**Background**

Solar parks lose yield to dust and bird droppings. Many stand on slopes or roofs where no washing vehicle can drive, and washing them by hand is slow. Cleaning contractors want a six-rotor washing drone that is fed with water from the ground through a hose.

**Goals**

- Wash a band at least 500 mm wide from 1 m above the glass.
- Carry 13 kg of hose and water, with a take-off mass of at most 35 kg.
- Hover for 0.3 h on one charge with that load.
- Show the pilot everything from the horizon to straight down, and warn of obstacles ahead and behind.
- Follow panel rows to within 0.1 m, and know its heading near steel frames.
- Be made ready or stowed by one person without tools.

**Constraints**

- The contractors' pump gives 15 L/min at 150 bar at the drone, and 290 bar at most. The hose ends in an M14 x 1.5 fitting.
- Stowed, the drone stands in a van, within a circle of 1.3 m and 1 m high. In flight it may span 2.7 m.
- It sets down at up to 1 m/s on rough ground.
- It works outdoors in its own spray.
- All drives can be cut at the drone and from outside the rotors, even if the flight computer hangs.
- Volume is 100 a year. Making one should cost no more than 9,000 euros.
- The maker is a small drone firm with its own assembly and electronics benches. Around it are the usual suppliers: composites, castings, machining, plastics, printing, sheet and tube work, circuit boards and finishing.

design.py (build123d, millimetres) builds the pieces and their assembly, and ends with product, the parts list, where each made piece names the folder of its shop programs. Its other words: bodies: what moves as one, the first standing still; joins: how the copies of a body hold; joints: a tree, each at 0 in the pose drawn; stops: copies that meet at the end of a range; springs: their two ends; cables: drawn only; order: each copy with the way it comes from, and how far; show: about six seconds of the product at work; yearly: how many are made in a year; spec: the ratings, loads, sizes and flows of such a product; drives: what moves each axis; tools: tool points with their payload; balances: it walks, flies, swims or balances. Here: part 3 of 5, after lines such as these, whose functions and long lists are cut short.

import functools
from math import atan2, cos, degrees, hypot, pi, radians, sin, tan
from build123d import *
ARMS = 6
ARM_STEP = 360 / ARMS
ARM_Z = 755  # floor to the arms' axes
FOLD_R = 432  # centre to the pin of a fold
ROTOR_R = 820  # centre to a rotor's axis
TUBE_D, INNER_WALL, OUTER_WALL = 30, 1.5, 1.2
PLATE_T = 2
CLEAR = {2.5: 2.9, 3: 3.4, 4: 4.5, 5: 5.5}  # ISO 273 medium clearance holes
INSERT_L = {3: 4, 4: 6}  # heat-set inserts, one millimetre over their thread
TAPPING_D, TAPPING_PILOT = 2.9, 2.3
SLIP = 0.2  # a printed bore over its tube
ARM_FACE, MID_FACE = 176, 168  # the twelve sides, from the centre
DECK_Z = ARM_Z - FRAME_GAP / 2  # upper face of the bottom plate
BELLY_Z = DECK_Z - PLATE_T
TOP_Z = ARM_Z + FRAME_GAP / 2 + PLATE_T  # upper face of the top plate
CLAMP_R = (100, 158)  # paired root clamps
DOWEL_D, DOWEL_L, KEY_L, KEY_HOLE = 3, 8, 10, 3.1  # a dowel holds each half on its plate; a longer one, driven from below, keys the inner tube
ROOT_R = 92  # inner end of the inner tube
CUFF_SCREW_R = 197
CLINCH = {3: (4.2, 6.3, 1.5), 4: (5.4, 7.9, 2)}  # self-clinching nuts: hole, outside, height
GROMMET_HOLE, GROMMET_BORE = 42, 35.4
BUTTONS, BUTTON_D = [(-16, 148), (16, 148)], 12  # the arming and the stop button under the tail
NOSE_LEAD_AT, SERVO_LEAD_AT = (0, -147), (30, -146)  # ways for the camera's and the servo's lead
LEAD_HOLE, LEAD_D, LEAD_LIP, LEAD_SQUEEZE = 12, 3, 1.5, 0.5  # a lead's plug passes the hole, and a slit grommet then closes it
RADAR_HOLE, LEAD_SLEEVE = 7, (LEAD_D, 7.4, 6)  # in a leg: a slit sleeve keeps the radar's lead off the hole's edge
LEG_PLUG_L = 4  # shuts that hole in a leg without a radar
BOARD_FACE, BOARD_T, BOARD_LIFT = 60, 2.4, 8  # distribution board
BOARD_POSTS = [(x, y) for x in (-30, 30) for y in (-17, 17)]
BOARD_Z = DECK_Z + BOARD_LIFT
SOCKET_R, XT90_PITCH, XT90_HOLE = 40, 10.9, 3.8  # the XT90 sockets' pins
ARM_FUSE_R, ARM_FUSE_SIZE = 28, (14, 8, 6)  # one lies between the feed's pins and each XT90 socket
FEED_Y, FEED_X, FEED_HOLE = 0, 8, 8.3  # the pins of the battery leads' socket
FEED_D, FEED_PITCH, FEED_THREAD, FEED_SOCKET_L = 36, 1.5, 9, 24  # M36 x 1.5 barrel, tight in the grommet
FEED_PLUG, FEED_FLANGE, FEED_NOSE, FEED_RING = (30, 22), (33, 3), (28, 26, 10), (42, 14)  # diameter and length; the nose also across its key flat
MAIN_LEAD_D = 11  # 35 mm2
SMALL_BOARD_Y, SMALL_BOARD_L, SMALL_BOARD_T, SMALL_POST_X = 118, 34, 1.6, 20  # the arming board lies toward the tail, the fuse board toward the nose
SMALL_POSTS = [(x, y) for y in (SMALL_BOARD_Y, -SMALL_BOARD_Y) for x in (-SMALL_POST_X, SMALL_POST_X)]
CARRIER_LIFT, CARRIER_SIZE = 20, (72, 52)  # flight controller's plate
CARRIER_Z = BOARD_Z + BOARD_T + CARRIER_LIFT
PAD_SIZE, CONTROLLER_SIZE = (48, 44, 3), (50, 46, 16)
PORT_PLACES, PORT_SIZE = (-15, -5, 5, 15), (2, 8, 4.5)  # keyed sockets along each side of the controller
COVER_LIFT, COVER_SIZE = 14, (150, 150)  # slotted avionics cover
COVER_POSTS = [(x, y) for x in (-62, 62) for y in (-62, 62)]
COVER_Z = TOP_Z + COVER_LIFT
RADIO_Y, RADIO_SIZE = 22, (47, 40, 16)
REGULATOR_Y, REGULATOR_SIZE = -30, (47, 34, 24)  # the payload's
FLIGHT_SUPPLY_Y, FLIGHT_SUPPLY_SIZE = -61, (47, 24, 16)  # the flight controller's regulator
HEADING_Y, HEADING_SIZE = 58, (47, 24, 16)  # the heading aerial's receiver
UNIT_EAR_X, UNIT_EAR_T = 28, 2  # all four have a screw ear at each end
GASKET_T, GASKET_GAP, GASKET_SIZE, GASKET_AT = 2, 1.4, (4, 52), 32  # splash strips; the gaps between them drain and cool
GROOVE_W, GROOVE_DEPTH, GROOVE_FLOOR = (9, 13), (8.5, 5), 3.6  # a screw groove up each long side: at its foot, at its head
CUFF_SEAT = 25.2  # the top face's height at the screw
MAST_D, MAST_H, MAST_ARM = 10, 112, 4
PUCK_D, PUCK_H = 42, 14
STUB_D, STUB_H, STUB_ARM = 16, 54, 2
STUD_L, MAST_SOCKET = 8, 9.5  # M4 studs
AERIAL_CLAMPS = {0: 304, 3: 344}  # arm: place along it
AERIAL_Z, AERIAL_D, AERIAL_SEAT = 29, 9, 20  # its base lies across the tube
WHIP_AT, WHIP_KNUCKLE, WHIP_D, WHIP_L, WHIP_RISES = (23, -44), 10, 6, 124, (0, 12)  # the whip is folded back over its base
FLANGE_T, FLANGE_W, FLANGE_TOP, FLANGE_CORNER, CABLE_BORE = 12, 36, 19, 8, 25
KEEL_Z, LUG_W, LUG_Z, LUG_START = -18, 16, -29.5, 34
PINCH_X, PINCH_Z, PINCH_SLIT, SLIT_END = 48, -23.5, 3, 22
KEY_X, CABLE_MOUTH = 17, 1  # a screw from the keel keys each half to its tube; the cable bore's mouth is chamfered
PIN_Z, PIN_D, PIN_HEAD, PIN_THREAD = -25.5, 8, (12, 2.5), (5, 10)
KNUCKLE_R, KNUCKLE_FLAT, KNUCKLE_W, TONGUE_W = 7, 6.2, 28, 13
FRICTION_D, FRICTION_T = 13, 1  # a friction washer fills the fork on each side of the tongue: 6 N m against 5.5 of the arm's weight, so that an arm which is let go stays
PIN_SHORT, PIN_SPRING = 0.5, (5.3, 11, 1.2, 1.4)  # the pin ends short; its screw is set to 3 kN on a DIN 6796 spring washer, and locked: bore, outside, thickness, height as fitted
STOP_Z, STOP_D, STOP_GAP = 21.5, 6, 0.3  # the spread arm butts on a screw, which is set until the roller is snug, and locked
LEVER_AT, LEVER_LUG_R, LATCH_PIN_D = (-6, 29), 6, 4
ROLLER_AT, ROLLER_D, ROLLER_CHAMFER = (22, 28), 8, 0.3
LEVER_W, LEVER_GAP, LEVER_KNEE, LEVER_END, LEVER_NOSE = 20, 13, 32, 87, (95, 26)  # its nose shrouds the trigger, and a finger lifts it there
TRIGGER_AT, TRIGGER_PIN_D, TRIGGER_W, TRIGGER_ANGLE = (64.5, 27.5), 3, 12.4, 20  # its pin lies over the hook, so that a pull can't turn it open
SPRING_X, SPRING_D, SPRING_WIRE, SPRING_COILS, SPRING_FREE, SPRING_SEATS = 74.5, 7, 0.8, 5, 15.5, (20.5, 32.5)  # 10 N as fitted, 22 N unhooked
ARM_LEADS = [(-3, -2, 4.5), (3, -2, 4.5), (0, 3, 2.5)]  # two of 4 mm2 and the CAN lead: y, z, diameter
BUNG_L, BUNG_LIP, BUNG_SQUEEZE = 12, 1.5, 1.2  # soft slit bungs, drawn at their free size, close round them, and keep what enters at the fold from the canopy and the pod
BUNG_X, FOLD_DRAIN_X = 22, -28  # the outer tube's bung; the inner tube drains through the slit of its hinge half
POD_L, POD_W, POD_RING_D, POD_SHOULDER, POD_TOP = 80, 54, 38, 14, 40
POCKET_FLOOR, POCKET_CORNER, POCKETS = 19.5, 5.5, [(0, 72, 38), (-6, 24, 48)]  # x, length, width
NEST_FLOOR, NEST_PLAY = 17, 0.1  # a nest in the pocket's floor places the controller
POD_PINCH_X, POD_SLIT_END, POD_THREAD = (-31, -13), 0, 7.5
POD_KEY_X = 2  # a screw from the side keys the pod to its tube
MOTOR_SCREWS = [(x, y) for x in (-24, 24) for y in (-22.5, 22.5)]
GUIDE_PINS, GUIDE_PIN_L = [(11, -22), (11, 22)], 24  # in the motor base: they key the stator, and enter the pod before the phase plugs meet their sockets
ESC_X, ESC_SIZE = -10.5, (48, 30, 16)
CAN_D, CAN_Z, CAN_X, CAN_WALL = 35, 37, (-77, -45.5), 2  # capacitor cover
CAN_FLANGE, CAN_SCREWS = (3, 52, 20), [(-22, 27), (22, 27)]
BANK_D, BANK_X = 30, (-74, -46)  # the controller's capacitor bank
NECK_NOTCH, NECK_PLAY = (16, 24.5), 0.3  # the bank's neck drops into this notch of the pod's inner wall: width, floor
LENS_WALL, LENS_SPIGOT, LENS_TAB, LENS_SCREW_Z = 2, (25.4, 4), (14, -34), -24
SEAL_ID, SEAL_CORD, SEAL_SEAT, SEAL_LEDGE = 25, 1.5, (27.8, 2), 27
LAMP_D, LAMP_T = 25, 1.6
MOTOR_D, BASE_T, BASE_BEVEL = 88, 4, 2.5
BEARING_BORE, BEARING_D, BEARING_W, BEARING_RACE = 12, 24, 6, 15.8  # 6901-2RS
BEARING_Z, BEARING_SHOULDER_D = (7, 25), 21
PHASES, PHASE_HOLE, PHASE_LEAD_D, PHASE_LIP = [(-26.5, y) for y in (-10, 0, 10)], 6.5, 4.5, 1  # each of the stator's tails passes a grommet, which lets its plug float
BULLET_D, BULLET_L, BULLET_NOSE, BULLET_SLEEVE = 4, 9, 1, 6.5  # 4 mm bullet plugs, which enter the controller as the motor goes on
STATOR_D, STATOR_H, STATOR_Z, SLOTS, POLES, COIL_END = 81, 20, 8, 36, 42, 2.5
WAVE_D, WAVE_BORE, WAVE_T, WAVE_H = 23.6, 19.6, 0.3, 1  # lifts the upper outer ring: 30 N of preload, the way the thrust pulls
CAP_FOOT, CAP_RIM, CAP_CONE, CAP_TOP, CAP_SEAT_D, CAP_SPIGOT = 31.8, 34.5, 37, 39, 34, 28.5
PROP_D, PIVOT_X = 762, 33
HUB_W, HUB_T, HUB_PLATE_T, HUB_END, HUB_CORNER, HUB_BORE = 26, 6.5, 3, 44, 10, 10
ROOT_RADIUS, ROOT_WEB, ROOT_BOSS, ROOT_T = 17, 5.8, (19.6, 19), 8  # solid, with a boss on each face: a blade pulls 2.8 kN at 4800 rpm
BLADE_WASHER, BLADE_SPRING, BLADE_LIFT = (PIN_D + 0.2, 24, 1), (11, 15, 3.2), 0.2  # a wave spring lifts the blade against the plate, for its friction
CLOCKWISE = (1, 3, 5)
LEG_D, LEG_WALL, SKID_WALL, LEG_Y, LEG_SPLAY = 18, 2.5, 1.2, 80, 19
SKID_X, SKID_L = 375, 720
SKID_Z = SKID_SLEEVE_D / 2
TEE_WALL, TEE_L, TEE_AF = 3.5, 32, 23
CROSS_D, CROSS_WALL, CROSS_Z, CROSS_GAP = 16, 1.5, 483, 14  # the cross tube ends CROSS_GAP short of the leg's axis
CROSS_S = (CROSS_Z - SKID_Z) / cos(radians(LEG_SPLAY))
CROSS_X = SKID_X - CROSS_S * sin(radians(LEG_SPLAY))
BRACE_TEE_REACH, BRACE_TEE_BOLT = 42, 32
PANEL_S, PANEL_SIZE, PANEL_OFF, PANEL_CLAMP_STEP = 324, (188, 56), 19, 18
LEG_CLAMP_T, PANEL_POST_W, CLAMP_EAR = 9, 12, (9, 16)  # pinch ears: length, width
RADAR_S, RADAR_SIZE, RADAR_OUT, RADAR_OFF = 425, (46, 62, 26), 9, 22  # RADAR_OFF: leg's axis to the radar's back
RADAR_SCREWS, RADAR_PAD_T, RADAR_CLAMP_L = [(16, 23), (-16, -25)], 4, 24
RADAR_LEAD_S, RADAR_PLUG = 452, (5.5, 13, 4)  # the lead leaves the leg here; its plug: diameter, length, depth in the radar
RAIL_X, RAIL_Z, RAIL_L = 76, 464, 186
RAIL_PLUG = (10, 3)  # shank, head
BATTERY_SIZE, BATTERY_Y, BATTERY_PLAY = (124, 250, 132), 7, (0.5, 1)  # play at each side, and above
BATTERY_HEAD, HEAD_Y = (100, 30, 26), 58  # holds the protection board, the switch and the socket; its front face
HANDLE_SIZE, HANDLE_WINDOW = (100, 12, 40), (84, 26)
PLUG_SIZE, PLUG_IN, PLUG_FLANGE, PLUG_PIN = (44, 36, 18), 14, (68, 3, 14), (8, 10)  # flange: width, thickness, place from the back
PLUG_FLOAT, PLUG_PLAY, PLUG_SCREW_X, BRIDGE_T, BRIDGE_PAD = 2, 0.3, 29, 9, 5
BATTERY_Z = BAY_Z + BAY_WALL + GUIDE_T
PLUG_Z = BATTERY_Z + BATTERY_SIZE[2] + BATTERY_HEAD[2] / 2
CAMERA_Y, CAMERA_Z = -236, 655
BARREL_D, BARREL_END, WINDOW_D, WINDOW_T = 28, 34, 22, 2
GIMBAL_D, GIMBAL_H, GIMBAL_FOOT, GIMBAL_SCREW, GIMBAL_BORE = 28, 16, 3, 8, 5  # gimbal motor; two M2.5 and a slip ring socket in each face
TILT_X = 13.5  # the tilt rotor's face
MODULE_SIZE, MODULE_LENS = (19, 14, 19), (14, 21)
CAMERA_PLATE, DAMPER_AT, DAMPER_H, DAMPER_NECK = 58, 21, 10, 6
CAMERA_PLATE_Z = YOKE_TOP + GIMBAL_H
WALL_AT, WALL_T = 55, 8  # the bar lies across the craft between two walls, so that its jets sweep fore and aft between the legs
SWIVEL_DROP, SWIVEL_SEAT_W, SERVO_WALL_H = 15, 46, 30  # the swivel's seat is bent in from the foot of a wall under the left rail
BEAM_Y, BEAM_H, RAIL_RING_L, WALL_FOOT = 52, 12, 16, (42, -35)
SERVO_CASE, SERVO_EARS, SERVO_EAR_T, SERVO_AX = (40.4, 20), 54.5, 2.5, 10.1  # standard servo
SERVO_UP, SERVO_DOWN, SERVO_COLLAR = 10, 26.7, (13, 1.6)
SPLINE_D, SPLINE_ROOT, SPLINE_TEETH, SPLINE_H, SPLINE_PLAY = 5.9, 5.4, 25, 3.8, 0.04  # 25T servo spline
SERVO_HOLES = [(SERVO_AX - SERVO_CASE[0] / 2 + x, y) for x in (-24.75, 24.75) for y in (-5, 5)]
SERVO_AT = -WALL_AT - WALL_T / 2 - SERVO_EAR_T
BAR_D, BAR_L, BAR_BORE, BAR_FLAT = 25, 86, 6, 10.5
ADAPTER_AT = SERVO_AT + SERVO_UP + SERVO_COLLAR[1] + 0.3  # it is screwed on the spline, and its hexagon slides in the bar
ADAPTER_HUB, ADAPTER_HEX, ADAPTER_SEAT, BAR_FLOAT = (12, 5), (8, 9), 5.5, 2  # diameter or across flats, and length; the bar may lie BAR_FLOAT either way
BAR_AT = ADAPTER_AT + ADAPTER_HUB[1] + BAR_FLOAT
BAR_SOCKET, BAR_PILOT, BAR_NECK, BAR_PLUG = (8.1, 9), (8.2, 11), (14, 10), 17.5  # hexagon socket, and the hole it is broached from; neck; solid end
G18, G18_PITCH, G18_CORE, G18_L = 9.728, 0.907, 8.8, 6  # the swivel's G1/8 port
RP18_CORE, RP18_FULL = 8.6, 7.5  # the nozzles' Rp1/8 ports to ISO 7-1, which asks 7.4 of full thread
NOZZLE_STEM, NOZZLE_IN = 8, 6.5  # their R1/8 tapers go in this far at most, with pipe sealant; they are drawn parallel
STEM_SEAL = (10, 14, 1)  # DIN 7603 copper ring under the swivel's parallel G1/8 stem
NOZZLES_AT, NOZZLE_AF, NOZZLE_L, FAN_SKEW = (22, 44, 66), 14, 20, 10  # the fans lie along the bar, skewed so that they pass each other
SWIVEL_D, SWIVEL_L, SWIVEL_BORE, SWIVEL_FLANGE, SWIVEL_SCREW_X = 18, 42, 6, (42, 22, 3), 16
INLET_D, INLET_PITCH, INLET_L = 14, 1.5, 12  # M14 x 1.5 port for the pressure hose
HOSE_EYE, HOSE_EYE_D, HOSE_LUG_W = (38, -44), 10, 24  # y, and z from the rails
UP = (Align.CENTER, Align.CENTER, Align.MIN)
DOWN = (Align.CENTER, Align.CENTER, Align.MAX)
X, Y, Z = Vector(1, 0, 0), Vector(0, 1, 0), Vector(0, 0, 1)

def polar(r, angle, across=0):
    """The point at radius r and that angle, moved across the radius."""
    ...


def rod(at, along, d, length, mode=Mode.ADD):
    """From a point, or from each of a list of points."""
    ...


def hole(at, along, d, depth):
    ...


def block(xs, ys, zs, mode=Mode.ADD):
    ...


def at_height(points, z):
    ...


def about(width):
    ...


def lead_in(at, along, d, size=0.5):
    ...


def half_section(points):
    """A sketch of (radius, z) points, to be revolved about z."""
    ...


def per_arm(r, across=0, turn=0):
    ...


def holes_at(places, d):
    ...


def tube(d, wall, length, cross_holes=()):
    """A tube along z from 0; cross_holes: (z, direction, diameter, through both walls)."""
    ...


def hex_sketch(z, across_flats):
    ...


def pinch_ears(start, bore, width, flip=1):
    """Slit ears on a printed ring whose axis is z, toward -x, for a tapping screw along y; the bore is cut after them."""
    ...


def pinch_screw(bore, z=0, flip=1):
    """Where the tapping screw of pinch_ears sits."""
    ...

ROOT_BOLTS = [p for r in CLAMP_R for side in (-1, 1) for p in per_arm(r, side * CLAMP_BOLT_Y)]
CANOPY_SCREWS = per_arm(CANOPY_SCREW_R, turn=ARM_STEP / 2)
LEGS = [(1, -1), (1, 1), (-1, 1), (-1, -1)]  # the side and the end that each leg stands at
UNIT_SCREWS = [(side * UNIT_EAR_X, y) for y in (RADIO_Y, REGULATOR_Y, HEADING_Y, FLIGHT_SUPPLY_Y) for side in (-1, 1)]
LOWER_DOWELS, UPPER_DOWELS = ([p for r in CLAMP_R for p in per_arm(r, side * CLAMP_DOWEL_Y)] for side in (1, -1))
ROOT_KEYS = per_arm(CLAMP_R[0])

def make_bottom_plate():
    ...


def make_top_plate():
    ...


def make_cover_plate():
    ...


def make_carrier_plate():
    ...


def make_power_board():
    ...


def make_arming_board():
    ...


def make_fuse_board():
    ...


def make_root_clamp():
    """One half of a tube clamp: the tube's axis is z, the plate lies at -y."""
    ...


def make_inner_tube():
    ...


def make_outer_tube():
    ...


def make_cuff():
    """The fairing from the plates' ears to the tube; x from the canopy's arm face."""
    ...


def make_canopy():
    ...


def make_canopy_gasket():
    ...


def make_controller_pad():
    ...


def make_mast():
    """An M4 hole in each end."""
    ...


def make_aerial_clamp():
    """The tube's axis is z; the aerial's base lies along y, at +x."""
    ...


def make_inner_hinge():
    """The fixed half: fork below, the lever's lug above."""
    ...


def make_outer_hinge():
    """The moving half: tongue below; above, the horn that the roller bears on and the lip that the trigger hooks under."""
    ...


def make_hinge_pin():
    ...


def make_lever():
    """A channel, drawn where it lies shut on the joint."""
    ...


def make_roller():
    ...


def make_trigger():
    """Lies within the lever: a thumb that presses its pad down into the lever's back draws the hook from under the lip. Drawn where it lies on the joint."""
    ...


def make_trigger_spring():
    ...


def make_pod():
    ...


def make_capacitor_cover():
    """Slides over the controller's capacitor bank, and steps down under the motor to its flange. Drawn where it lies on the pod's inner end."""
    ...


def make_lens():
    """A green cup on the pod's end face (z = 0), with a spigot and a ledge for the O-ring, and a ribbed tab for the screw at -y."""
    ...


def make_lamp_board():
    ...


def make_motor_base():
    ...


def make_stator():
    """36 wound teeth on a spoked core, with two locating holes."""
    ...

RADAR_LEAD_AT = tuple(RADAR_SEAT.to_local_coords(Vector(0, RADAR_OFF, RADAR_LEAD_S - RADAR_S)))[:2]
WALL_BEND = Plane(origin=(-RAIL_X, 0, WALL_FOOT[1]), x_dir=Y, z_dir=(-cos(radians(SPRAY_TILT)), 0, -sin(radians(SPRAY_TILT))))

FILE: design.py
SPRAY_AXIS = Plane(Location(WALL_BEND) * Pos(0, SWIVEL_DROP, -WALL_AT))  # from the servo to the swivel; y points along the jets
PINCH_RINGS = [Location(Plane(origin=(RAIL_X, y, 0), x_dir=-Z, z_dir=Y)) for y in about(2 * BEAM_Y)]


def make_spray_frame():
    """Two beams, pinched on the right rail and ringed round the left. One wall carries the servo; the other the swivel, and an eye for the hose's strain relief. z from the rails' axes."""
    end, ring_d = BEAM_Y + WALL_T / 2, CROSS_D + 2 * TEE_WALL
    side = [(end, BEAM_H / 2), (end, 1 - ring_d / 2), WALL_FOOT]
    with BuildPart() as pinch_ring:
        Cylinder(ring_d / 2, WALL_T)
        pinch_ears(-WALL_T / 2, CROSS_D, WALL_T)
    with BuildPart() as frame:
        for way in (-1, 1):
            block((-RAIL_X, RAIL_X - CROSS_D / 4), (way * end, way * (end - WALL_T)), about(BEAM_H))
            rod((-RAIL_X, way * end, 0), Y * -way, ring_d, RAIL_RING_L)
        add([place * pinch_ring.part for place in PINCH_RINGS])
        with BuildSketch(Plane.YZ.offset(-RAIL_X)):
            Polygon(*side, *[(-y, z) for y, z in side[::-1]], align=None)
            SlotCenterPoint((HOSE_EYE[0], WALL_FOOT[1]), HOSE_EYE, HOSE_LUG_W)
        extrude(amount=WALL_T / 2, both=True)
        with BuildSketch(SPRAY_AXIS.offset(WALL_AT)) as swivel_seat:
            with Locations((0, -WALL_T / 8)):
                Rectangle(SWIVEL_SEAT_W, 2 * SWIVEL_DROP + WALL_T / 4)
            fillet(swivel_seat.vertices().group_by(Axis.Y)[-1], WALL_T)
        extrude(amount=WALL_T / 2, both=True)
        with BuildSketch(SPRAY_AXIS.offset(-WALL_AT)):
            RectangleRounded(2 * end, SERVO_WALL_H, WALL_T)
        extrude(amount=WALL_T / 2, both=True)
        hole((-RAIL_X - WALL_T / 2, *HOSE_EYE), X, HOSE_EYE_D, WALL_T)
        hole((-RAIL_X, -end, 0), Y, CROSS_D + SLIP, 2 * end)
        hole((RAIL_X, -end, 0), Y, CROSS_D, 2 * end)
        with BuildSketch(SPRAY_AXIS.offset(-WALL_AT)):
            with Locations((SERVO_AX - SERVO_CASE[0] / 2, 0)):
                Rectangle(SERVO_CASE[0] + 0.5, SERVO_CASE[1] + 0.5)
            with Locations(*SERVO_HOLES):
                Circle(TAPPING_PILOT / 2)
        extrude(amount=WALL_T / 2, both=True, mode=Mode.SUBTRACT)
        with BuildSketch(SPRAY_AXIS.offset(WALL_AT)):
            Circle((SWIVEL_D + SLIP) / 2)
            with Locations((-SWIVEL_SCREW_X, 0), (SWIVEL_SCREW_X, 0)):
                Circle(TAPPING_PILOT / 2)
        extrude(amount=WALL_T / 2, both=True, mode=Mode.SUBTRACT)
    return frame.part


def spline_points(play=0):
    return [polar(((SPLINE_ROOT if n % 2 else SPLINE_D) + play) / 2, 180 * n / SPLINE_TEETH) for n in range(2 * SPLINE_TEETH)]


BAR_OUTLINE = [(0, 0), (BAR_NECK[0] / 2 - 0.5, 0), (BAR_NECK[0] / 2, 0.5), (BAR_NECK[0] / 2, BAR_NECK[1]), (BAR_D / 2 - 1, BAR_NECK[1]), (BAR_D / 2, BAR_NECK[1] + 1), (BAR_D / 2, BAR_L - 1), (BAR_D / 2 - 1, BAR_L), (0, BAR_L)]
PORT_DEPTH = G18_L + 3
RP18_TAP = RP18_FULL + 3 * G18_PITCH  # to the tip of the tap, with its lead
RP18_DRILL = RP18_TAP + 1.5


def make_spray_bar():
    """Along z from the socket for the servo's adapter to the swivel's port; three nozzle ports open on a flat at +y."""
    with BuildPart() as bar:
        revolve(half_section(BAR_OUTLINE), Axis.Z)
        block(about(BAR_D), (BAR_FLAT, BAR_D), (0, BAR_L), Mode.SUBTRACT)
        hole((0, 0, 0), Z, *BAR_PILOT)
        extrude(hex_sketch(0, BAR_SOCKET[0]), BAR_SOCKET[1], mode=Mode.SUBTRACT)
        hole((0, 0, BAR_L), -Z, BAR_BORE, BAR_L - BAR_PLUG)
        with Locations((0, 0, BAR_PLUG)):  # the drill's point
            Cone(0, BAR_BORE / 2, BAR_BORE / 2 / tan(radians(70)), align=DOWN, mode=Mode.SUBTRACT)
        hole((0, 0, BAR_L), -Z, G18, G18_L + 1.5)
        hole((0, 0, BAR_L), -Z, G18_CORE, PORT_DEPTH + 1.5)
        ports = [(0, BAR_FLAT, z) for z in NOZZLES_AT]
        hole(ports, -Y, G18, RP18_TAP)
        hole(ports, -Y, RP18_CORE, RP18_DRILL)
    return bar.part


# ================================================================ bought parts
SOCKET_HEAD = {2.5: (4.5, 2), 3: (5.5, 2.5), 4: (7, 3)}  # ISO 4762: head, key
BUTTON_HEAD = {2.5: (4.7, 1.3, 1.5), 3: (5.7, 1.65, 2), 4: (7.6, 2.2, 2.5), 5: (9.5, 2.75, 3)}  # ISO 7380: head, height, key
LOCK_NUT = {4: (7, 3.2, 5)}  # ISO 10511: across flats, metal, height


def shank(d, length):
    return [(0, -length), (0.38 * d, -length), (d / 2, 0.12 * d - length), (d / 2, 0)]


def make_socket_screw(d, length):
    head, key = SOCKET_HEAD[d]
    with BuildPart() as screw:
        revolve(half_section([*shank(d, length), (head / 2, 0), (head / 2, 0.9 * d), (head / 2 - 0.1 * d, d), (0, d)]), Axis.Z)
        extrude(hex_sketch(d, key), -0.55 * d, mode=Mode.SUBTRACT)
    return screw.part


def make_button_screw(d, length):
    head, high, key = BUTTON_HEAD[d]
    with BuildPart() as screw:
        revolve(half_section([*shank(d, length), (head / 2, 0), (head / 2, 0.15 * high), (0.45 * head, 0.45 * high), (0.22 * head, high), (0, high)]), Axis.Z)
        extrude(hex_sketch(high, key), -0.6 * high, mode=Mode.SUBTRACT)
    return screw.part


def make_tapping_screw(length):
    with BuildPart() as screw:
        revolve(half_section([(0, -length), (0.3, -length), (TAPPING_D / 2, 2.3 - length), (TAPPING_D / 2, 0), (2.75, 0), (2.75, 1.4), (1.8, 2.4), (0, 2.4)]), Axis.Z)
        with Locations((0, 0, 2.4)):
            Box(2.8, 0.7, 2.4, mode=Mode.SUBTRACT)
            Box(0.7, 2.8, 2.4, mode=Mode.SUBTRACT)
    return screw.part


def make_set_screw(d, length):
    with BuildPart() as screw:
        revolve(half_section([*shank(d, length), (0, 0)]), Axis.Z)
        extrude(hex_sketch(0, d / 2), -d / 2, mode=Mode.SUBTRACT)
    return screw.part


def make_stud(d, length):
    with BuildPart() as stud:
        Cylinder(d / 2, length, align=DOWN)
        chamfer(stud.edges().filter_by(GeomType.CIRCLE), 0.1 * d)
    return stud.part


def make_thumb_screw(length):
    with BuildPart() as screw:
        revolve(half_section([*shank(4, length), (4, 0), (4, 6), (8, 6), (8, 9.5), (0, 9.5)]), Axis.Z)
        with Locations((0, 0, 7.75)), PolarLocations(8, 24):
            Box(0.8, 0.8, 3.5, rotation=(0, 0, 45), mode=Mode.SUBTRACT)
    return screw.part


def make_lock_nut(d):
    flats, metal, high = LOCK_NUT[d]
    with BuildPart() as nut:
        extrude(hex_sketch(0, flats), metal)
        Cylinder(0.45 * flats, high, align=UP)
        Hole(d / 2)
    return nut.part


def make_ring(bore, outside, height):
    """A washer, a sleeve, or one ring of a bearing."""
    return tube(outside, (outside - bore) / 2, height)


def make_insert(d):
    with BuildPart() as insert:
        Cylinder((d + 1) / 2, INSERT_L[d], align=DOWN)
        Hole(d / 2)
    return insert.part


def make_clinch_nut(d):
    shank_d, outside, high = CLINCH[d]
    with BuildPart() as nut:
        revolve(half_section([(d / 2, -0.9), (shank_d / 2, -0.9), (shank_d / 2, 0), (outside / 2, 0), (outside / 2, high), (d / 2, high)]), Axis.Z)
    return nut.part


def make_dowel(d, length):
    with BuildPart() as dowel:
        Cylinder(d / 2, length, align=UP)
        chamfer(dowel.edges().filter_by(GeomType.CIRCLE), 0.1 * d)
    return dowel.part


STANDOFF = {3: (5.5, 6), 4: (7, 8)}  # across flats; stud and thread depth


def make_standoff(d, length):
    flats, stud = STANDOFF[d]
    with BuildPart() as standoff:
        extrude(hex_sketch(0, flats), length)
        revolve(half_section([*shank(d, stud), (0, 0)]), Axis.Z)
        hole((0, 0, length), -Z, d, stud)
    return standoff.part


def make_wave_washer():
    def rim(d):
        wave = (WAVE_H - WAVE_T) / 2
        return Edge.make_spline([(*polar(d / 2, a), wave + wave * cos(radians(3 * a))) for a in range(0, 360, 10)], periodic=True)

    with BuildPart() as washer:
        extrude(Face.make_surface_from_curves(rim(WAVE_BORE), rim(WAVE_D)), amount=WAVE_T, dir=Z)
    return washer.part


def make_conical_washer():
    """Its outer rim stands on z = 0."""
    bore, outside, thick, high = PIN_SPRING
    with BuildPart() as washer:
        revolve(half_section([(outside / 2, 0), (outside / 2, thick), (bore / 2, high), (bore / 2, high - thick)]), Axis.Z)
    return washer.part


def make_bung(wall, lip=0):
    """Slit silicone, for an arm tube with that wall, which it enters along z from 0; x points down."""
    with BuildPart() as bung:
        Cylinder(TUBE_D / 2 - wall + BUNG_SQUEEZE, BUNG_L, align=UP)
        chamfer(bung.faces().sort_by(Axis.Z)[-1].edges(), 2 * BUNG_SQUEEZE)
        if lip:
            Cylinder(TUBE_D / 2, lip, align=DOWN)
        for y, z, d in ARM_LEADS:
            hole((-z, y, -lip), Z, d, lip + BUNG_L)
    return bung.part


def make_o_ring():
    with BuildPart() as ring:
        Torus((SEAL_ID + SEAL_CORD) / 2, SEAL_CORD / 2)
    return ring.part


def make_grommet(hole_d, bore_d, panel, lip):
    """The panel's upper face is z = 0."""
    bore, waist, flange = bore_d / 2, hole_d / 2, hole_d / 2 + 1.5 * lip
    with BuildPart() as grommet:
        revolve(half_section([(bore, lip), (flange, lip), (flange, 0), (waist, 0), (waist, -panel), (flange, -panel), (flange, -panel - lip), (bore, -panel - lip)]), Axis.Z)
    return grommet.part

def make_rail_plug():
    (deep, head), grip = RAIL_PLUG, CROSS_D / 2 - CROSS_WALL + 0.02
    with BuildPart() as plug:
        revolve(half_section([(0, head), (CROSS_D / 2 - 1, head), (CROSS_D / 2, head - 1), (CROSS_D / 2, 0), (grip, 0), (grip, 1 - deep), (grip - 0.5, -deep), (grip - 1.5, -deep), (grip - 1.5, 0), (0, 0)]), Axis.Z)
    return plug.part


def make_damper():
    """A hollow silicone ball with a groove at each end; z from the lower plate's upper face."""
    neck = DAMPER_NECK / 2
    low = [(1.5, -PLATE_T - 1.5), (neck + 1, -PLATE_T - 1.5), (neck + 1.2, -PLATE_T), (neck, -PLATE_T), (neck, 0), (neck + 1.5, 0), (neck + 3.5, 3)]
    with BuildPart() as damper:
        revolve(half_section([*low, *[(r, DAMPER_H - z) for r, z in low[::-1]], (1.5, DAMPER_H - 1), (neck + 2, DAMPER_H / 2), (1.5, 1)]), Axis.Z)
    return damper.part


def cased(size, corner=2):
    """A rounded case that stands on z = 0."""
    with BuildPart() as case:
        with BuildSketch():
            RectangleRounded(*size[:2], corner)
        extrude(amount=size[2])
        chamfer(case.faces().sort_by(Axis.Z)[-1].edges(), corner / 3)
    return case.part


def keyed_nose(z, d, flat):
    """The section of a round plug's nose, with its key flat."""
    with BuildSketch(Plane.XY.offset(z)) as nose:
        Circle(d / 2)
        with Locations((0, flat - d)):
            Rectangle(d, d, mode=Mode.INTERSECT)
    return nose.sketch


ESC_TOP, ESC_FACE = NEST_FLOOR + ESC_SIZE[2], ESC_X + ESC_SIZE[0] / 2


def make_esc():
    """Potted, with cooling fins and the three phase sockets in its lid. An aluminium neck carries the capacitor bank, and leads its heat into the case. Drawn where it lies in the pod."""
    with BuildPart() as esc:
        with Locations((ESC_X, 0, NEST_FLOOR)):
            add(cased(ESC_SIZE, POCKET_CORNER))
        with Locations(*[(ESC_X + 7, y, ESC_TOP) for y in (-9, -3, 3, 9)]):
            Box(ESC_SIZE[0] - 22, 3, 4, mode=Mode.SUBTRACT)
        block((BANK_X[1], ESC_FACE - ESC_SIZE[0] + 2), about(NECK_NOTCH[0] - 2 * NECK_PLAY), (NECK_NOTCH[1] + NECK_PLAY, POD_TOP - NECK_PLAY))
        rod((BANK_X[0], 0, CAN_Z), X, BANK_D, BANK_X[1] - BANK_X[0])
        hole(at_height(PHASES, ESC_TOP), -Z, BULLET_D, BULLET_L + 0.5)
        for mouth in at_height(PHASES, ESC_TOP):
            lead_in(mouth, -Z, BULLET_D)
    return esc.part


PHASE_L = POD_TOP - PHASE_LIP - ESC_TOP


def make_phase_plug():
    """Its sleeved solder cup stands on the controller's lid at z = 0, and bears up against the grommet."""
    with BuildPart() as plug:
        Cylinder(BULLET_D / 2 + 0.02, BULLET_L, align=DOWN)
        chamfer(plug.faces().sort_by(Axis.Z)[0].edges(), BULLET_NOSE)
        Cylinder(BULLET_SLEEVE / 2, PHASE_L, align=UP)
    return plug.part


PORTS = [Rot(0, 0, 90 * side) * Pos(CONTROLLER_SIZE[side % 2] / 2 - PORT_SIZE[0], y, CONTROLLER_SIZE[2] / 2) for side in range(4) for y in PORT_PLACES]


def make_flight_controller():
    with BuildPart() as controller:
        add(cased(CONTROLLER_SIZE, 3))
        with Locations(*PORTS):
            Box(*PORT_SIZE, align=(Align.MIN, Align.CENTER, Align.CENTER), mode=Mode.SUBTRACT)
    return controller.part


def make_eared_unit(size):
    """A finned case with a screw ear at each end: the radio, the regulators, the heading receiver."""
    with BuildPart() as unit:
        add(cased(size))
        with Locations(*[(x, 0, size[2]) for x in range(-18, 19, 6)]):
            Box(3, size[1], 5, mode=Mode.SUBTRACT)
        with BuildSketch():
            SlotCenterToCenter(2 * UNIT_EAR_X, 9)
            holes_at([(-UNIT_EAR_X, 0), (UNIT_EAR_X, 0)], CLEAR[3])
        extrude(amount=UNIT_EAR_T)
    return unit.part


XT90, XT90_SPANS = (21, 10), ((-3, 12), (12, 21), (12, 32))  # width and height; the socket's body and nose, and the plug, from the socket's pins


def make_power_socket():
    """XT90PW, on the board's top face; its nose points along +x from its pins."""
    with BuildPart() as socket:
        block(XT90_SPANS[0], about(XT90[0]), (0, XT90[1]))
        block(XT90_SPANS[1], about(XT90[0] - 2), (1, XT90[1] - 1))
        rod([(0, y, 0) for y in about(XT90_PITCH)], -Z, XT90_HOLE - 0.3, BOARD_T + 1)
    return socket.part


def make_power_plug():
    with BuildPart() as plug:
        block(XT90_SPANS[2], about(XT90[0]), (0.1, XT90[1]))
        block((XT90_SPANS[1][0], XT90_SPANS[1][1] + 0.5), about(XT90[0] - 2.04), (1, XT90[1] - 1), Mode.SUBTRACT)
    return plug.part


def make_arm_fuse():
    return cased(ARM_FUSE_SIZE, 1)


def make_feed_socket():
    """Hangs under the power board, whose underside is z = 0; its lower end is threaded."""
    with BuildPart() as socket:
        Cylinder(FEED_D / 2, FEED_SOCKET_L, align=DOWN)
        extrude(keyed_nose(-FEED_SOCKET_L, *FEED_NOSE[:2]), FEED_NOSE[2] + 0.5, mode=Mode.SUBTRACT)
        rod([(x, 0, 0) for x in about(2 * FEED_X)], Z, FEED_HOLE - 0.3, BOARD_T + 1)
    return socket.part


def make_feed_plug():
    """Its flange lies on the socket's end, at z = 0."""
    with BuildPart() as plug:
        rod((0, 0, 0), -Z, *FEED_PLUG)
        rod((0, 0, 0), -Z, *FEED_FLANGE)
        extrude(keyed_nose(0, *(size - 0.1 for size in FEED_NOSE[:2])), FEED_NOSE[2])
    return plug.part


def make_feed_ring():
    """The plug's coupling ring, which draws its flange up."""
    with BuildPart() as ring:
        rod((0, 0, FEED_THREAD), -Z, *FEED_RING)
        with PolarLocations(FEED_RING[0] / 2, 12):
            Cylinder(1.2, 2 * FEED_RING[1], mode=Mode.SUBTRACT)
        hole((0, 0, FEED_THREAD), -Z, FEED_D, FEED_THREAD + FEED_FLANGE[1])
        Hole(FEED_PLUG[0] / 2 + 0.1)
    return ring.part


def make_lead_seal(hole_d, panel, lip, squeeze, leads):
    """A slit push-in grommet that closes round its leads: (x, diameter) of each. Its flange lies on the panel at z = 0."""
    waist, flange = hole_d / 2 + squeeze, hole_d / 2 + 1.5 * lip
    with BuildPart() as seal:
        revolve(half_section([(0, lip), (flange, lip), (flange, 0), (waist, 0), (waist, -panel), (waist + lip / 4, -panel), (waist - lip, -panel - lip), (0, -panel - lip)]), Axis.Z)
        for x, d in leads:
            hole((x, 0, lip), -Z, d, panel + 2 * lip)
    return seal.part


def make_leg_plug():
    with BuildPart() as plug:
        Cylinder(LEAD_SLEEVE[1] / 2, LEG_PLUG_L, align=UP)
        chamfer(plug.edges().filter_by(GeomType.CIRCLE), 0.5)
    return plug.part


def make_push_button():
    """Bezel on the panel at z = 0, threaded barrel behind it."""
    with BuildPart() as button:
        revolve(half_section([(0, -18), (4.5, -18), (4.5, -12), (BUTTON_D / 2, -12), (BUTTON_D / 2, 0), (7, 0), (6, 1.5), (4, 1.5), (4, 2), (0, 2)]), Axis.Z)
    return button.part


def make_button_nut():
    with BuildPart() as nut:
        extrude(hex_sketch(0, 14), 2)
        Hole(BUTTON_D / 2)
    return nut.part


def make_gnss_puck():
    r = PUCK_D / 2
    with BuildPart() as puck:
        with BuildSketch(Plane.XZ):
            with BuildLine():
                Polyline((0, PUCK_H), *shank(4, STUD_L), (MAST_D / 2 + 2, 0), (r - 2, 6), (r, 8), (r, 10))
                ThreePointArc((r, 10), (r / 2, PUCK_H - 0.9), (0, PUCK_H))
            make_face()
        revolve(axis=Axis.Z)
    return puck.part


def make_stub_aerial():
    r = STUB_D / 2
    with BuildPart() as aerial:
        revolve(half_section([*shank(4, STUD_L), (r, 0), (r, STUB_H - 1.5), (r - 1.5, STUB_H), (0, STUB_H)]), Axis.Z)
    return aerial.part


def make_aerial_base():
    """Along -y from its seat, then up (+x) to the whip's knuckle."""
    (x, y), r = WHIP_AT, WHIP_KNUCKLE / 2
    with BuildPart() as base:
        rod((0, y, 0), Y, AERIAL_D, AERIAL_SEAT / 2 - y)
        block((-r, x - WHIP_D / 2 - 0.5), (y - r, y + r), about(WHIP_KNUCKLE))
        hole((x, y, -r), Z, WHIP_KNUCKLE, WHIP_KNUCKLE)
    return base.part


def make_aerial_whip():
    """Along y from its knuckle."""
    with BuildPart() as whip:
        Cylinder(WHIP_KNUCKLE / 2, WHIP_KNUCKLE)
        rod((0, 0, 0), Y, WHIP_D, WHIP_L)
        fillet(whip.faces().sort_by(Axis.Y)[-1].edges(), 2)
    return whip.part


def make_radar():
    """Its back lies on z = 0, with two M3 holes and the socket for its lead; y points down."""
    width, height, depth = RADAR_SIZE
    with BuildPart() as radar:
        add(cased((width, height, depth / 2), 5))
        add(cased((width - 3, height - 4, depth), 4))
        for x, y in RADAR_SCREWS:
            hole((x, -y, 0), Z, 3, 8)
        hole((*RADAR_LEAD_AT, 0), Z, RADAR_PLUG[0] - 0.04, RADAR_PLUG[2])
    return radar.part


def make_radar_plug():
    with BuildPart() as plug:
        rod((0, 0, RADAR_PLUG[2]), -Z, *RADAR_PLUG[:2])
        chamfer(plug.edges().filter_by(GeomType.CIRCLE), 0.5)
    return plug.part


def make_battery():
    """A hard case with a handle at its tail, and a head for the protection board, the switch and the socket."""
    _, length, height = BATTERY_SIZE
    face, middle = HEAD_Y - BATTERY_Y, PLUG_Z - BATTERY_Z
    with BuildPart() as battery:
        add(cased(BATTERY_SIZE, 4))
        chamfer(battery.faces().sort_by(Axis.Z)[0].edges(), 2)
        with Locations((0, face + BATTERY_HEAD[1] / 2, height - 2)):
            add(cased((*BATTERY_HEAD[:2], BATTERY_HEAD[2] + 2), 4))
        with BuildSketch(Plane.XZ.offset(2 - length / 2)):
            with Locations((0, height)):
                RectangleRounded(HANDLE_SIZE[0], 2 * HANDLE_SIZE[2], 12)
                RectangleRounded(HANDLE_WINDOW[0], 2 * HANDLE_WINDOW[1], 8, mode=Mode.SUBTRACT)
        extrude(amount=HANDLE_SIZE[1])
        with BuildSketch(Plane.XZ.offset(-face)):
            with Locations((0, middle)):
                Rectangle(PLUG_SIZE[0] + 2 * (PLUG_PLAY + 1.5), PLUG_SIZE[2] + 2 * (PLUG_PLAY + 1.5))
        extrude(amount=-1.5, taper=45, mode=Mode.SUBTRACT)
        with Locations((0, face, middle)):  # deeper than the plug goes: the guides stop the battery
            Box(PLUG_SIZE[0] + 2 * PLUG_PLAY, 2 * (PLUG_IN + 1.5), PLUG_SIZE[2] + 2 * PLUG_PLAY, mode=Mode.SUBTRACT)
        hole([(x, face + PLUG_IN, middle) for x in about(2 * FEED_X)], Y, PLUG_PIN[0], PLUG_PIN[1] + 1.5)
    return battery.part


def make_battery_plug():
    """From its back along +y: the flange that it floats on, a tapered nose, and two pins."""
    width, thick, at = PLUG_FLANGE
    with BuildPart() as plug:
        block(about(PLUG_SIZE[0]), (0, PLUG_SIZE[1]), about(PLUG_SIZE[2]))
        chamfer(plug.faces().sort_by(Axis.Y)[-1].edges(), 3)
        block(about(width), (at, at + thick), about(PLUG_SIZE[2]))
        hole([(x, at, 0) for x in about(2 * PLUG_SCREW_X)], Y, CLEAR[3], thick)
        rod([(x, PLUG_SIZE[1], 0) for x in about(2 * FEED_X)], Y, *PLUG_PIN)
        chamfer(plug.edges().group_by(Axis.Y)[-1], 2)
    return plug.part


def make_gimbal_stator():
    """Mounting face on z = 0."""
    with BuildPart() as stator:
        Cylinder(GIMBAL_D / 2, GIMBAL_FOOT, align=UP)
        Cylinder(GIMBAL_D / 2 - 2.2, GIMBAL_H - GIMBAL_FOOT - 0.6, align=UP)
        hole((0, 0, 0), Z, GIMBAL_BORE, 1)
        for y in (-GIMBAL_SCREW, GIMBAL_SCREW):
            hole((0, y, 0), Z, 2.5, 5)
    return stator.part


def make_gimbal_rotor():
    with BuildPart() as rotor:
        rod((0, 0, GIMBAL_FOOT + 0.3), Z, GIMBAL_D, GIMBAL_H - GIMBAL_FOOT - 0.3)
        hole((0, 0, 0), Z, GIMBAL_D - 4.3, GIMBAL_H - GIMBAL_FOOT - 0.1)
        hole((0, 0, GIMBAL_H), -Z, GIMBAL_BORE, 1)
        for y in (-GIMBAL_SCREW, GIMBAL_SCREW):
            hole((0, y, GIMBAL_H), -Z, 2.5, GIMBAL_FOOT + 0.1)
    return rotor.part


def make_camera_module():
    with BuildPart() as module:
        Box(*MODULE_SIZE)
        rod((0, -MODULE_SIZE[1] / 2, 0), -Y, *MODULE_LENS)
    return module.part


def make_camera_window():
    with BuildPart() as window:
        Cylinder(WINDOW_D / 2, WINDOW_T, align=UP)
    return window.part


def make_servo_case():
    """The ears' underside is z = 0, the output's axis z."""
    middle = SERVO_AX - SERVO_CASE[0] / 2
    with BuildPart() as case:
        with Locations((middle, 0, -SERVO_DOWN)):
            Box(*SERVO_CASE, SERVO_UP + SERVO_DOWN, align=UP)
        fillet(case.edges().filter_by(Axis.Z), 1)
        with BuildSketch():
            with Locations((middle, 0)):
                RectangleRounded(SERVO_EARS, SERVO_CASE[1], 1.6)
            holes_at(SERVO_HOLES, 4.4)
        extrude(amount=SERVO_EAR_T)
        rod((0, 0, SERVO_UP), Z, *SERVO_COLLAR)
        hole((0, 0, SERVO_UP + SERVO_COLLAR[1]), -Z, SPLINE_D + 0.1, 4)
        hole((0, 0, SERVO_UP - 1.95), -Z, SERVO_COLLAR[0] + 0.1, 2.1)
    return case.part


SPLINE_TOP, SPLINE_THREAD = SERVO_UP + SERVO_COLLAR[1] + SPLINE_H, 5


def make_servo_output():
    """Its gear keeps it in the case."""
    with BuildPart() as output:
        rod((0, 0, SERVO_UP - 2), -Z, SERVO_COLLAR[0], 2)
        rod((0, 0, SERVO_UP + SERVO_COLLAR[1]), -Z, SPLINE_D + 0.06, 4)
        with BuildSketch(Plane.XY.offset(SERVO_UP + SERVO_COLLAR[1])):
            Polygon(*spline_points(), align=None)
        extrude(amount=SPLINE_H)
        hole((0, 0, SPLINE_TOP), -Z, 3, SPLINE_THREAD)
    return output.part


def make_servo_adapter():
    """From its spline socket along z to its hexagon, which takes the screw's head."""
    with BuildPart() as adapter:
        extrude(hex_sketch(ADAPTER_HUB[1], ADAPTER_HEX[0]), ADAPTER_HEX[1])
        chamfer(adapter.faces().sort_by(Axis.Z)[-1].edges(), 0.5)
        rod((0, 0, 0), Z, *ADAPTER_HUB)
        with BuildSketch():
            Polygon(*spline_points(SPLINE_PLAY), align=None)
        extrude(amount=SERVO_AT + SPLINE_TOP - ADAPTER_AT, mode=Mode.SUBTRACT)
        Hole(CLEAR[3] / 2)
        hole((0, 0, ADAPTER_SEAT), Z, BUTTON_HEAD[3][0] + 0.2, ADAPTER_HEX[1])
    return adapter.part


def make_nozzle():
    """Its hexagon stands on z = 0, R1/8 thread toward -z. The cap nut locks the tip, whose slot lies along x, at any angle."""
    with BuildPart() as nozzle:
        rod((0, 0, 0), -Z, G18, NOZZLE_STEM)
        extrude(hex_sketch(0, NOZZLE_AF), 5)
        extrude(hex_sketch(7, NOZZLE_AF), 8)
        Cylinder(5.5, NOZZLE_L, align=UP)
        hole((0, 0, -NOZZLE_STEM), Z, 5, NOZZLE_STEM + NOZZLE_L - 4)
        Hole(0.4)
        with Locations((0, 0, NOZZLE_L)):
            Box(NOZZLE_AF, 1.5, 4, mode=Mode.SUBTRACT)
    return nozzle.part


SWIVEL_GAP = WALL_AT - WALL_T / 2 - BAR_AT - BAR_L - STEM_SEAL[2]  # from the sealing ring to the wall
STEM_L = G18_L + STEM_SEAL[2]


def make_swivel_body():
    """Nose in the wall from z = 0, flange behind it, hose inlet at the far end."""
    with BuildPart() as body:
        Cylinder(SWIVEL_D / 2, SWIVEL_L, align=UP)
        with BuildSketch(Plane.XY.offset(WALL_T)):
            RectangleRounded(*SWIVEL_FLANGE[:2], 5)
            holes_at([(-SWIVEL_SCREW_X, 0), (SWIVEL_SCREW_X, 0)], CLEAR[3])
        extrude(amount=SWIVEL_FLANGE[2])
        hole((0, 0, SWIVEL_L), -Z, INLET_D, INLET_L)
        hole((0, 0, 0), Z, 10.04, 24)
        Hole(SWIVEL_BORE / 2)
    return body.part


def make_swivel_stem():
    with BuildPart() as stem:
        rod((0, 0, -SWIVEL_GAP), -Z, G18, STEM_L)
        extrude(hex_sketch(-SWIVEL_GAP, NOZZLE_AF), SWIVEL_GAP - 0.1)
        rod((0, 0, -1), Z, 10, 24.9)
        Hole(SWIVEL_BORE / 2)
    return stem.part


# ================================================================ places
def seat(at, out):
    """For a screw or nut on a face at that point, standing out that way."""
    return Location(Plane(origin=at, z_dir=out))


ALONG_X, ALONG_Y = Rot(0, 90, 0), Rot(-90, 0, 0)  # lay a piece's z along x, along y
ARM = [Rot(0, 0, ARM_STEP * k) * Pos(0, 0, ARM_Z) for k in range(ARMS)]
FOLD = [arm * Pos(FOLD_R, 0, 0) for arm in ARM]
POD = [arm * Pos(ROTOR_R, 0, 0) for arm in ARM]
MOTOR = [pod * Pos(0, 0, POD_TOP) for pod in POD]
HUB = [motor * Pos(0, 0, CAP_TOP) * Rot(0, 0, 90) for motor in MOTOR]
PIVOT = [[hub * Rot(0, 0, turn) * Pos(PIVOT_X, 0, HUB_T + BLADE_LIFT) for turn in (0, 180)] for hub in HUB]
PIVOTS, PIN_SEAT = [pivot for pair in PIVOT for pivot in pair], ROOT_T + 2 * BLADE_WASHER[2] + HUB_PLATE_T
LENS = [pod * Location(Plane(origin=(POD_L / 2, 0, 0), x_dir=Y, z_dir=X)) for pod in POD]
CLAMP_HALVES = [Location(Plane(origin=(0, 0, 0), x_dir=Y * way, z_dir=X)) for way in (1, -1)]  # lower, upper
CUFF_TOP = Pos(CUFF_SCREW_R, 0, CUFF_SEAT)
AERIAL = [ARM[k] * Pos(r, 0, 0) * Location(Plane(origin=(0, 0, 0), x_dir=Z, z_dir=X * (-1 if k == 0 else 1))) for k, r in AERIAL_CLAMPS.items()]
LEG = [Location(Plane(origin=(sx * SKID_X, sy * LEG_Y, SKID_Z), x_dir=(sx * cos(radians(LEG_SPLAY)), 0, sin(radians(LEG_SPLAY))), z_dir=(-sx * sin(radians(LEG_SPLAY)), 0, cos(radians(LEG_SPLAY))))) for sx, sy in LEGS]
SKID_TEE = [leg * Location(Plane(origin=(0, 0, 0), x_dir=-Z, z_dir=Y)) for leg in LEG]
BRACE_TEE = [leg * Pos(0, 0, CROSS_S) for leg in LEG]
BRACE_BOLTS = [(sx * x, sy) for sx, sy in LEGS for x in (CROSS_X - BRACE_TEE_BOLT, CROSS_X)]
PANEL_CLAMP = [leg * Pos(0, 0, PANEL_S + step) for leg in LEG for step in (-PANEL_CLAMP_STEP, PANEL_CLAMP_STEP)]
PANEL = [LEG[i] * Location(Plane(origin=(PANEL_OFF, LEG_Y, PANEL_S), x_dir=Y, z_dir=X)) for i in (0, 2)]
RADAR_LEGS, BARE_LEGS = (1, 3), (0, 2)  # the radars stand rear right and front left
LEG_HOLE = [leg * seat((0, LEG_D / 2 - 2.5, RADAR_LEAD_S), Y) for leg in LEG]
RADAR = [LEG[i] * Pos(0, 0, RADAR_S) for i in RADAR_LEGS]
CAMERA = Pos(0, CAMERA_Y, CAMERA_Z)
GIMBAL = [CAMERA * Pos(0, 0, CAMERA_PLATE_Z) * Rot(0, 180, 0), CAMERA * Pos(TILT_X + GIMBAL_H, 0, 0) * Rot(0, -90, 0)]  # pan, tilt
SPRAY_FRAME = Pos(0, 0, RAIL_Z)
SERVO, ADAPTER, BAR, SWIVEL = (SPRAY_FRAME * Location(SPRAY_AXIS.offset(at)) for at in (SERVO_AT, ADAPTER_AT, BAR_AT, WALL_AT - WALL_T / 2))
FEED_JOINT = Pos(0, FEED_Y, BOARD_Z - FEED_SOCKET_L)
ARMING_BOARD, FUSE_BOARD = (Pos(0, y, BOARD_Z) for y in (SMALL_BOARD_Y, -SMALL_BOARD_Y))
PILOT_D, MAIN_LEADS = 2.5, [(x, MAIN_LEAD_D) for x in about(2 * FEED_X)]
CONTROLLER_Z = CARRIER_Z + PLATE_T + PAD_SIZE[2]
SOCKET = [Rot(0, 0, ARM_STEP * k) * Pos(SOCKET_R, 0, BOARD_Z + BOARD_T) for k in range(ARMS)]
SCREWED_CUFFS = [k for k in range(ARMS) if k not in (MAST_ARM, STUB_ARM)]
ANTICLOCKWISE = [k for k in range(ARMS) if k not in CLOCKWISE]


def copies(piece, places):
    return [place * piece for place in places]


if __name__ == "__main__":
    nut_m4, button_m3x6 = make_lock_nut(4), make_button_screw(3, 6)
    cap_m3x6, cap_m3x8, cap_m4x16, cap_m4x30 = (make_socket_screw(*size) for size in ((3, 6), (3, 8), (4, 16), (4, 30)))
    tapping, tapping_long, latch_pin = make_tapping_screw(9.5), make_tapping_screw(CLAMP_EAR[1]), make_dowel(LATCH_PIN_D, LEVER_W)

    assembly = Compound(children=[
        Pos(0, 0, BELLY_Z) * make_bottom_plate(),  # Bottom plate-1
        Pos(0, 0, TOP_Z - PLATE_T) * make_top_plate(),  # Top plate-1
        *copies(make_root_clamp(), [arm * Pos(r, 0, 0) * half for arm in ARM for half in CLAMP_HALVES for r in CLAMP_R]),  # Root clamp
        *copies(make_dowel(DOWEL_D, DOWEL_L), [Pos(at) for at in at_height(LOWER_DOWELS, BELLY_Z) + at_height(UPPER_DOWELS, TOP_Z - DOWEL_L)]),  # Clamp dowel
        *copies(make_dowel(DOWEL_D, KEY_L), [Pos(x, y, ARM_Z - TUBE_D / 2 + INNER_WALL - KEY_L) for x, y in ROOT_KEYS]),  # Root dowel
        *copies(make_socket_screw(4, 50), [Pos(x, y, TOP_Z) for x, y in ROOT_BOLTS]),  # Root bolt
        *copies(nut_m4, [seat((x, y, BELLY_Z), -Z) for x, y in ROOT_BOLTS]),  # Root nut
        *copies(make_clinch_nut(4), [seat((x, y, TOP_Z - PLATE_T), -Z) for x, y in per_arm(CUFF_SCREW_R)]),  # Cuff nut
        *copies(make_cuff(), [arm * Pos(ARM_FACE, 0, 0) for arm in ARM]),  # Cuff
        *copies(make_button_screw(4, 8), [ARM[k] * CUFF_TOP for k in SCREWED_CUFFS]),  # Cuff screw
        Pos(0, 0, DECK_Z) * make_canopy(),  # Canopy-1
        *copies(make_canopy_gasket(), [Rot(0, 0, ARM_STEP * (k + 0.5)) * Pos(MID_FACE - GASKET_SIZE[0] / 2, y, DECK_Z) for k in range(ARMS) for y in about(2 * GASKET_AT)]),  # Canopy gasket
        *copies(make_clinch_nut(3), [seat((x, y, BELLY_Z), -Z) for x, y in CANOPY_SCREWS]),  # Canopy nut
        *copies(cap_m3x8, [Pos(x, y, DECK_Z + GROOVE_FLOOR) for x, y in CANOPY_SCREWS]),  # Canopy screw

        Pos(0, FEED_Y, DECK_Z) * make_grommet(GROMMET_HOLE, GROMMET_BORE, PLATE_T, 2),  # Grommet-1
        *copies(make_lead_seal(LEAD_HOLE, PLATE_T, LEAD_LIP, LEAD_SQUEEZE, [(0, LEAD_D)]), [Pos(x, y, DECK_Z) for x, y in (NOSE_LEAD_AT, SERVO_LEAD_AT)]),  # Lead grommet
        *copies(make_ring(*LEAD_SLEEVE), [LEG_HOLE[i] for i in RADAR_LEGS]),  # Lead sleeve
        *copies(make_leg_plug(), [LEG_HOLE[i] for i in BARE_LEGS]),  # Leg plug
        Pos(0, 0, BOARD_Z) * make_power_board(),  # Power board-1
        *copies(make_ring(3, CLINCH[3][0], PLATE_T + BOARD_LIFT), [Pos(x, y, BELLY_Z) for x, y in BOARD_POSTS + SMALL_POSTS]),  # Board standoff
        ARMING_BOARD * make_arming_board(),  # Arming board-1
        FUSE_BOARD * make_fuse_board(),  # Fuse board-1
        *copies(cap_m3x6, [Pos(x, y, BOARD_Z + SMALL_BOARD_T) for x, y in SMALL_POSTS]),  # Board screw
        Pos(0, FEED_Y, BOARD_Z) * make_feed_socket(),  # Feed socket-1
        FEED_JOINT * make_feed_plug(),  # Feed plug-1
        FEED_JOINT * make_feed_ring(),  # Feed ring-1
        *copies(make_arm_fuse(), [socket * Pos(ARM_FUSE_R - SOCKET_R, 0, 0) for socket in SOCKET]),  # Arm fuse
        *copies(make_power_socket(), SOCKET),  # Power socket
        *copies(make_power_plug(), SOCKET),  # Power plug
        *copies(make_standoff(3, CARRIER_LIFT), [Pos(x, y, BOARD_Z + BOARD_T) for x, y in BOARD_POSTS]),  # Carrier standoff
        Pos(0, 0, CARRIER_Z) * make_carrier_plate(),  # Carrier plate-1
        *copies(cap_m3x6, [Pos(x, y, CARRIER_Z + PLATE_T) for x, y in BOARD_POSTS]),  # Carrier screw
        Pos(0, 0, CARRIER_Z + PLATE_T) * make_controller_pad(),  # Controller pad-1
        Pos(0, 0, CONTROLLER_Z) * make_flight_controller(),  # Flight controller-1
        *copies(make_ring(3, CLINCH[3][0], PLATE_T + COVER_LIFT), [Pos(x, y, TOP_Z - PLATE_T) for x, y in COVER_POSTS]),  # Cover standoff
        Pos(0, 0, COVER_Z) * make_cover_plate(),  # Cover plate-1
        *copies(make_clinch_nut(3), [seat((x, y, COVER_Z), -Z) for x, y in UNIT_SCREWS]),  # Avionics nut
        *copies(cap_m3x6, [Pos(x, y, COVER_Z + PLATE_T) for x, y in COVER_POSTS]),  # Cover screw
        Pos(0, RADIO_Y, COVER_Z + PLATE_T) * make_eared_unit(RADIO_SIZE),  # Radio-1
        Pos(0, REGULATOR_Y, COVER_Z + PLATE_T) * make_eared_unit(REGULATOR_SIZE),  # Regulator-1
        Pos(0, FLIGHT_SUPPLY_Y, COVER_Z + PLATE_T) * make_eared_unit(FLIGHT_SUPPLY_SIZE),  # Flight regulator-1
        Pos(0, HEADING_Y, COVER_Z + PLATE_T) * make_eared_unit(HEADING_SIZE),  # Heading receiver-1
        *copies(cap_m3x6, [Pos(x, y, COVER_Z + PLATE_T + UNIT_EAR_T) for x, y in UNIT_SCREWS]),  # Avionics screw
        seat((*BUTTONS[0], BELLY_Z), -Z) * make_push_button(),  # Arming button-1
        seat((*BUTTONS[1], BELLY_Z), -Z) * make_push_button(),  # Stop button-1
        *copies(make_button_nut(), [Pos(x, y, DECK_Z) for x, y in BUTTONS]),  # Button nut
        ARM[MAST_ARM] * CUFF_TOP * make_mast(),  # Mast-1
        ARM[MAST_ARM] * CUFF_TOP * Pos(0, 0, STUD_L) * make_stud(4, 2 * STUD_L),  # Mast stud-1
        ARM[MAST_ARM] * CUFF_TOP * Pos(0, 0, MAST_H) * make_gnss_puck(),  # Satellite receiver-1
        ARM[STUB_ARM] * CUFF_TOP * make_stub_aerial(),  # Heading aerial-1
        *copies(make_aerial_clamp(), AERIAL),  # Aerial clamp
        *copies(tapping_long, [place * pinch_screw(TUBE_D) for place in AERIAL]),  # Aerial screw
        *copies(make_aerial_base(), [place * Pos(AERIAL_Z, 0, 0) for place in AERIAL]),  # Aerial base
        *copies(make_aerial_whip(), [place * Pos(AERIAL_Z, 0, 0) * Pos(*WHIP_AT, 0) * Rot(0, 0, -rise) for place, rise in zip(AERIAL, WHIP_RISES)]),  # Aerial whip

        *copies(make_inner_tube(), [arm * Pos(ROOT_R, 0, 0) * ALONG_X for arm in ARM]),  # Inner tube
        *copies(make_bung(INNER_WALL, BUNG_LIP), [arm * Pos(ROOT_R, 0, 0) * ALONG_X for arm in ARM]),  # Root bung
        *copies(make_inner_hinge(), FOLD),  # Inner hinge
        *copies(make_outer_hinge(), FOLD),  # Outer hinge
        *copies(make_set_screw(STOP_D, FLANGE_T), [fold * seat((-FLANGE_T, 0, STOP_Z), -X) for fold in FOLD]),  # Stop screw
        *copies(cap_m4x16, [fold * seat((way * PINCH_X, -LUG_W / 2, PINCH_Z), -Y) for fold in FOLD for way in (-1, 1)]),  # Hinge pinch screw
        *copies(make_button_screw(3, 5), [fold * seat((way * KEY_X, 0, KEEL_Z), -Z) for fold in FOLD for way in (-1, 1)]),  # Hinge key screw
        *copies(make_hinge_pin(), [fold * seat((0, KNUCKLE_W / 2, PIN_Z), Y) for fold in FOLD]),  # Hinge pin
        *copies(make_conical_washer(), [fold * seat((0, -KNUCKLE_W / 2, PIN_Z), -Y) for fold in FOLD]),  # Hinge spring washer

        *copies(make_button_screw(5, 10), [fold * seat((0, -KNUCKLE_W / 2 - PIN_SPRING[3], PIN_Z), -Y) for fold in FOLD]),  # Hinge pin screw
        *copies(make_ring(PIN_D + 0.1, FRICTION_D, FRICTION_T), [fold * seat((0, side * TONGUE_W / 2, PIN_Z), Y * side) for fold in FOLD for side in (-1, 1)]),  # Friction washer
        *copies(make_lever(), FOLD),  # Lever
        *copies(latch_pin, [fold * seat((x, -LEVER_W / 2, z), Y) for fold in FOLD for x, z in (LEVER_AT, ROLLER_AT)]),  # Latch pin
        *copies(make_roller(), [fold * seat((ROLLER_AT[0], 0, ROLLER_AT[1]), Y) for fold in FOLD]),  # Roller
        *copies(make_trigger(), FOLD),  # Trigger
        *copies(make_dowel(TRIGGER_PIN_D, LEVER_W), [fold * seat((TRIGGER_AT[0], -LEVER_W / 2, TRIGGER_AT[1]), Y) for fold in FOLD]),  # Trigger pin
        *copies(make_trigger_spring(), [fold * Pos(SPRING_X, 0, SPRING_SEATS[0]) for fold in FOLD]),  # Trigger spring
        *copies(make_outer_tube(), [fold * Pos(FLANGE_T, 0, 0) * ALONG_X for fold in FOLD]),  # Outer tube
        *copies(make_bung(OUTER_WALL), [fold * Pos(BUNG_X, 0, 0) * ALONG_X for fold in FOLD]),  # Fold bung

        *copies(make_pod(), POD),  # Pod housing
        *copies(cap_m4x16, [pod * seat((x, -LUG_W / 2, PINCH_Z), -Y) for pod in POD for x in POD_PINCH_X]),  # Pod pinch screw
        *copies(button_m3x6, [pod * seat((POD_KEY_X, -POD_RING_D / 2, 0), -Y) for pod in POD]),  # Pod key screw
        *copies(make_esc(), POD),  # Speed controller
        *copies(make_capacitor_cover(), POD),  # Capacitor cover
        *copies(cap_m3x8, [pod * seat((-POD_L / 2 - CAN_FLANGE[0], y, z), -X) for pod in POD for y, z in CAN_SCREWS]),  # Capacitor cover screw
        *copies(make_lens(), LENS),  # Lens
        *copies(make_lamp_board(), [lens * Pos(0, 0, -LENS_SPIGOT[1] - LAMP_T) for lens in LENS]),  # Lamp board
        *copies(make_o_ring(), [lens * Pos(0, 0, -SEAL_SEAT[1] / 2) for lens in LENS]),  # Lens seal
        *copies(make_button_screw(3, 8), [lens * Pos(0, LENS_SCREW_Z, LENS_WALL) for lens in LENS]),  # Lens screw
        *copies(make_motor_base(), MOTOR),  # Motor base
        *copies(make_dowel(DOWEL_D, GUIDE_PIN_L), [motor * Pos(x, y, -GUIDE_PIN_L / 2) for motor in MOTOR for x, y in GUIDE_PINS]),  # Guide pin
        *copies(make_grommet(PHASE_HOLE, PHASE_LEAD_D, BASE_T, PHASE_LIP), [motor * Pos(x, y, BASE_T) for motor in MOTOR for x, y in PHASES]),  # Phase grommet
        *copies(make_phase_plug(), [pod * Pos(x, y, ESC_TOP) for pod in POD for x, y in PHASES]),  # Phase plug
        *copies(make_socket_screw(3, 30), [pod * seat((x, y, POD_SHOULDER), -Z) for pod in POD for x, y in MOTOR_SCREWS]),  # Motor screw
        *copies(make_stator(), [motor * Pos(0, 0, STATOR_Z) for motor in MOTOR]),  # Stator
        *copies(make_ring(BEARING_RACE + 0.1, BEARING_D, BEARING_W), [motor * Pos(0, 0, z) for motor in MOTOR for z in BEARING_Z]),  # Bearing outer ring
        *copies(make_ring(BEARING_BORE, BEARING_RACE, BEARING_W), [motor * Pos(0, 0, z) for motor in MOTOR for z in BEARING_Z]),  # Bearing inner ring
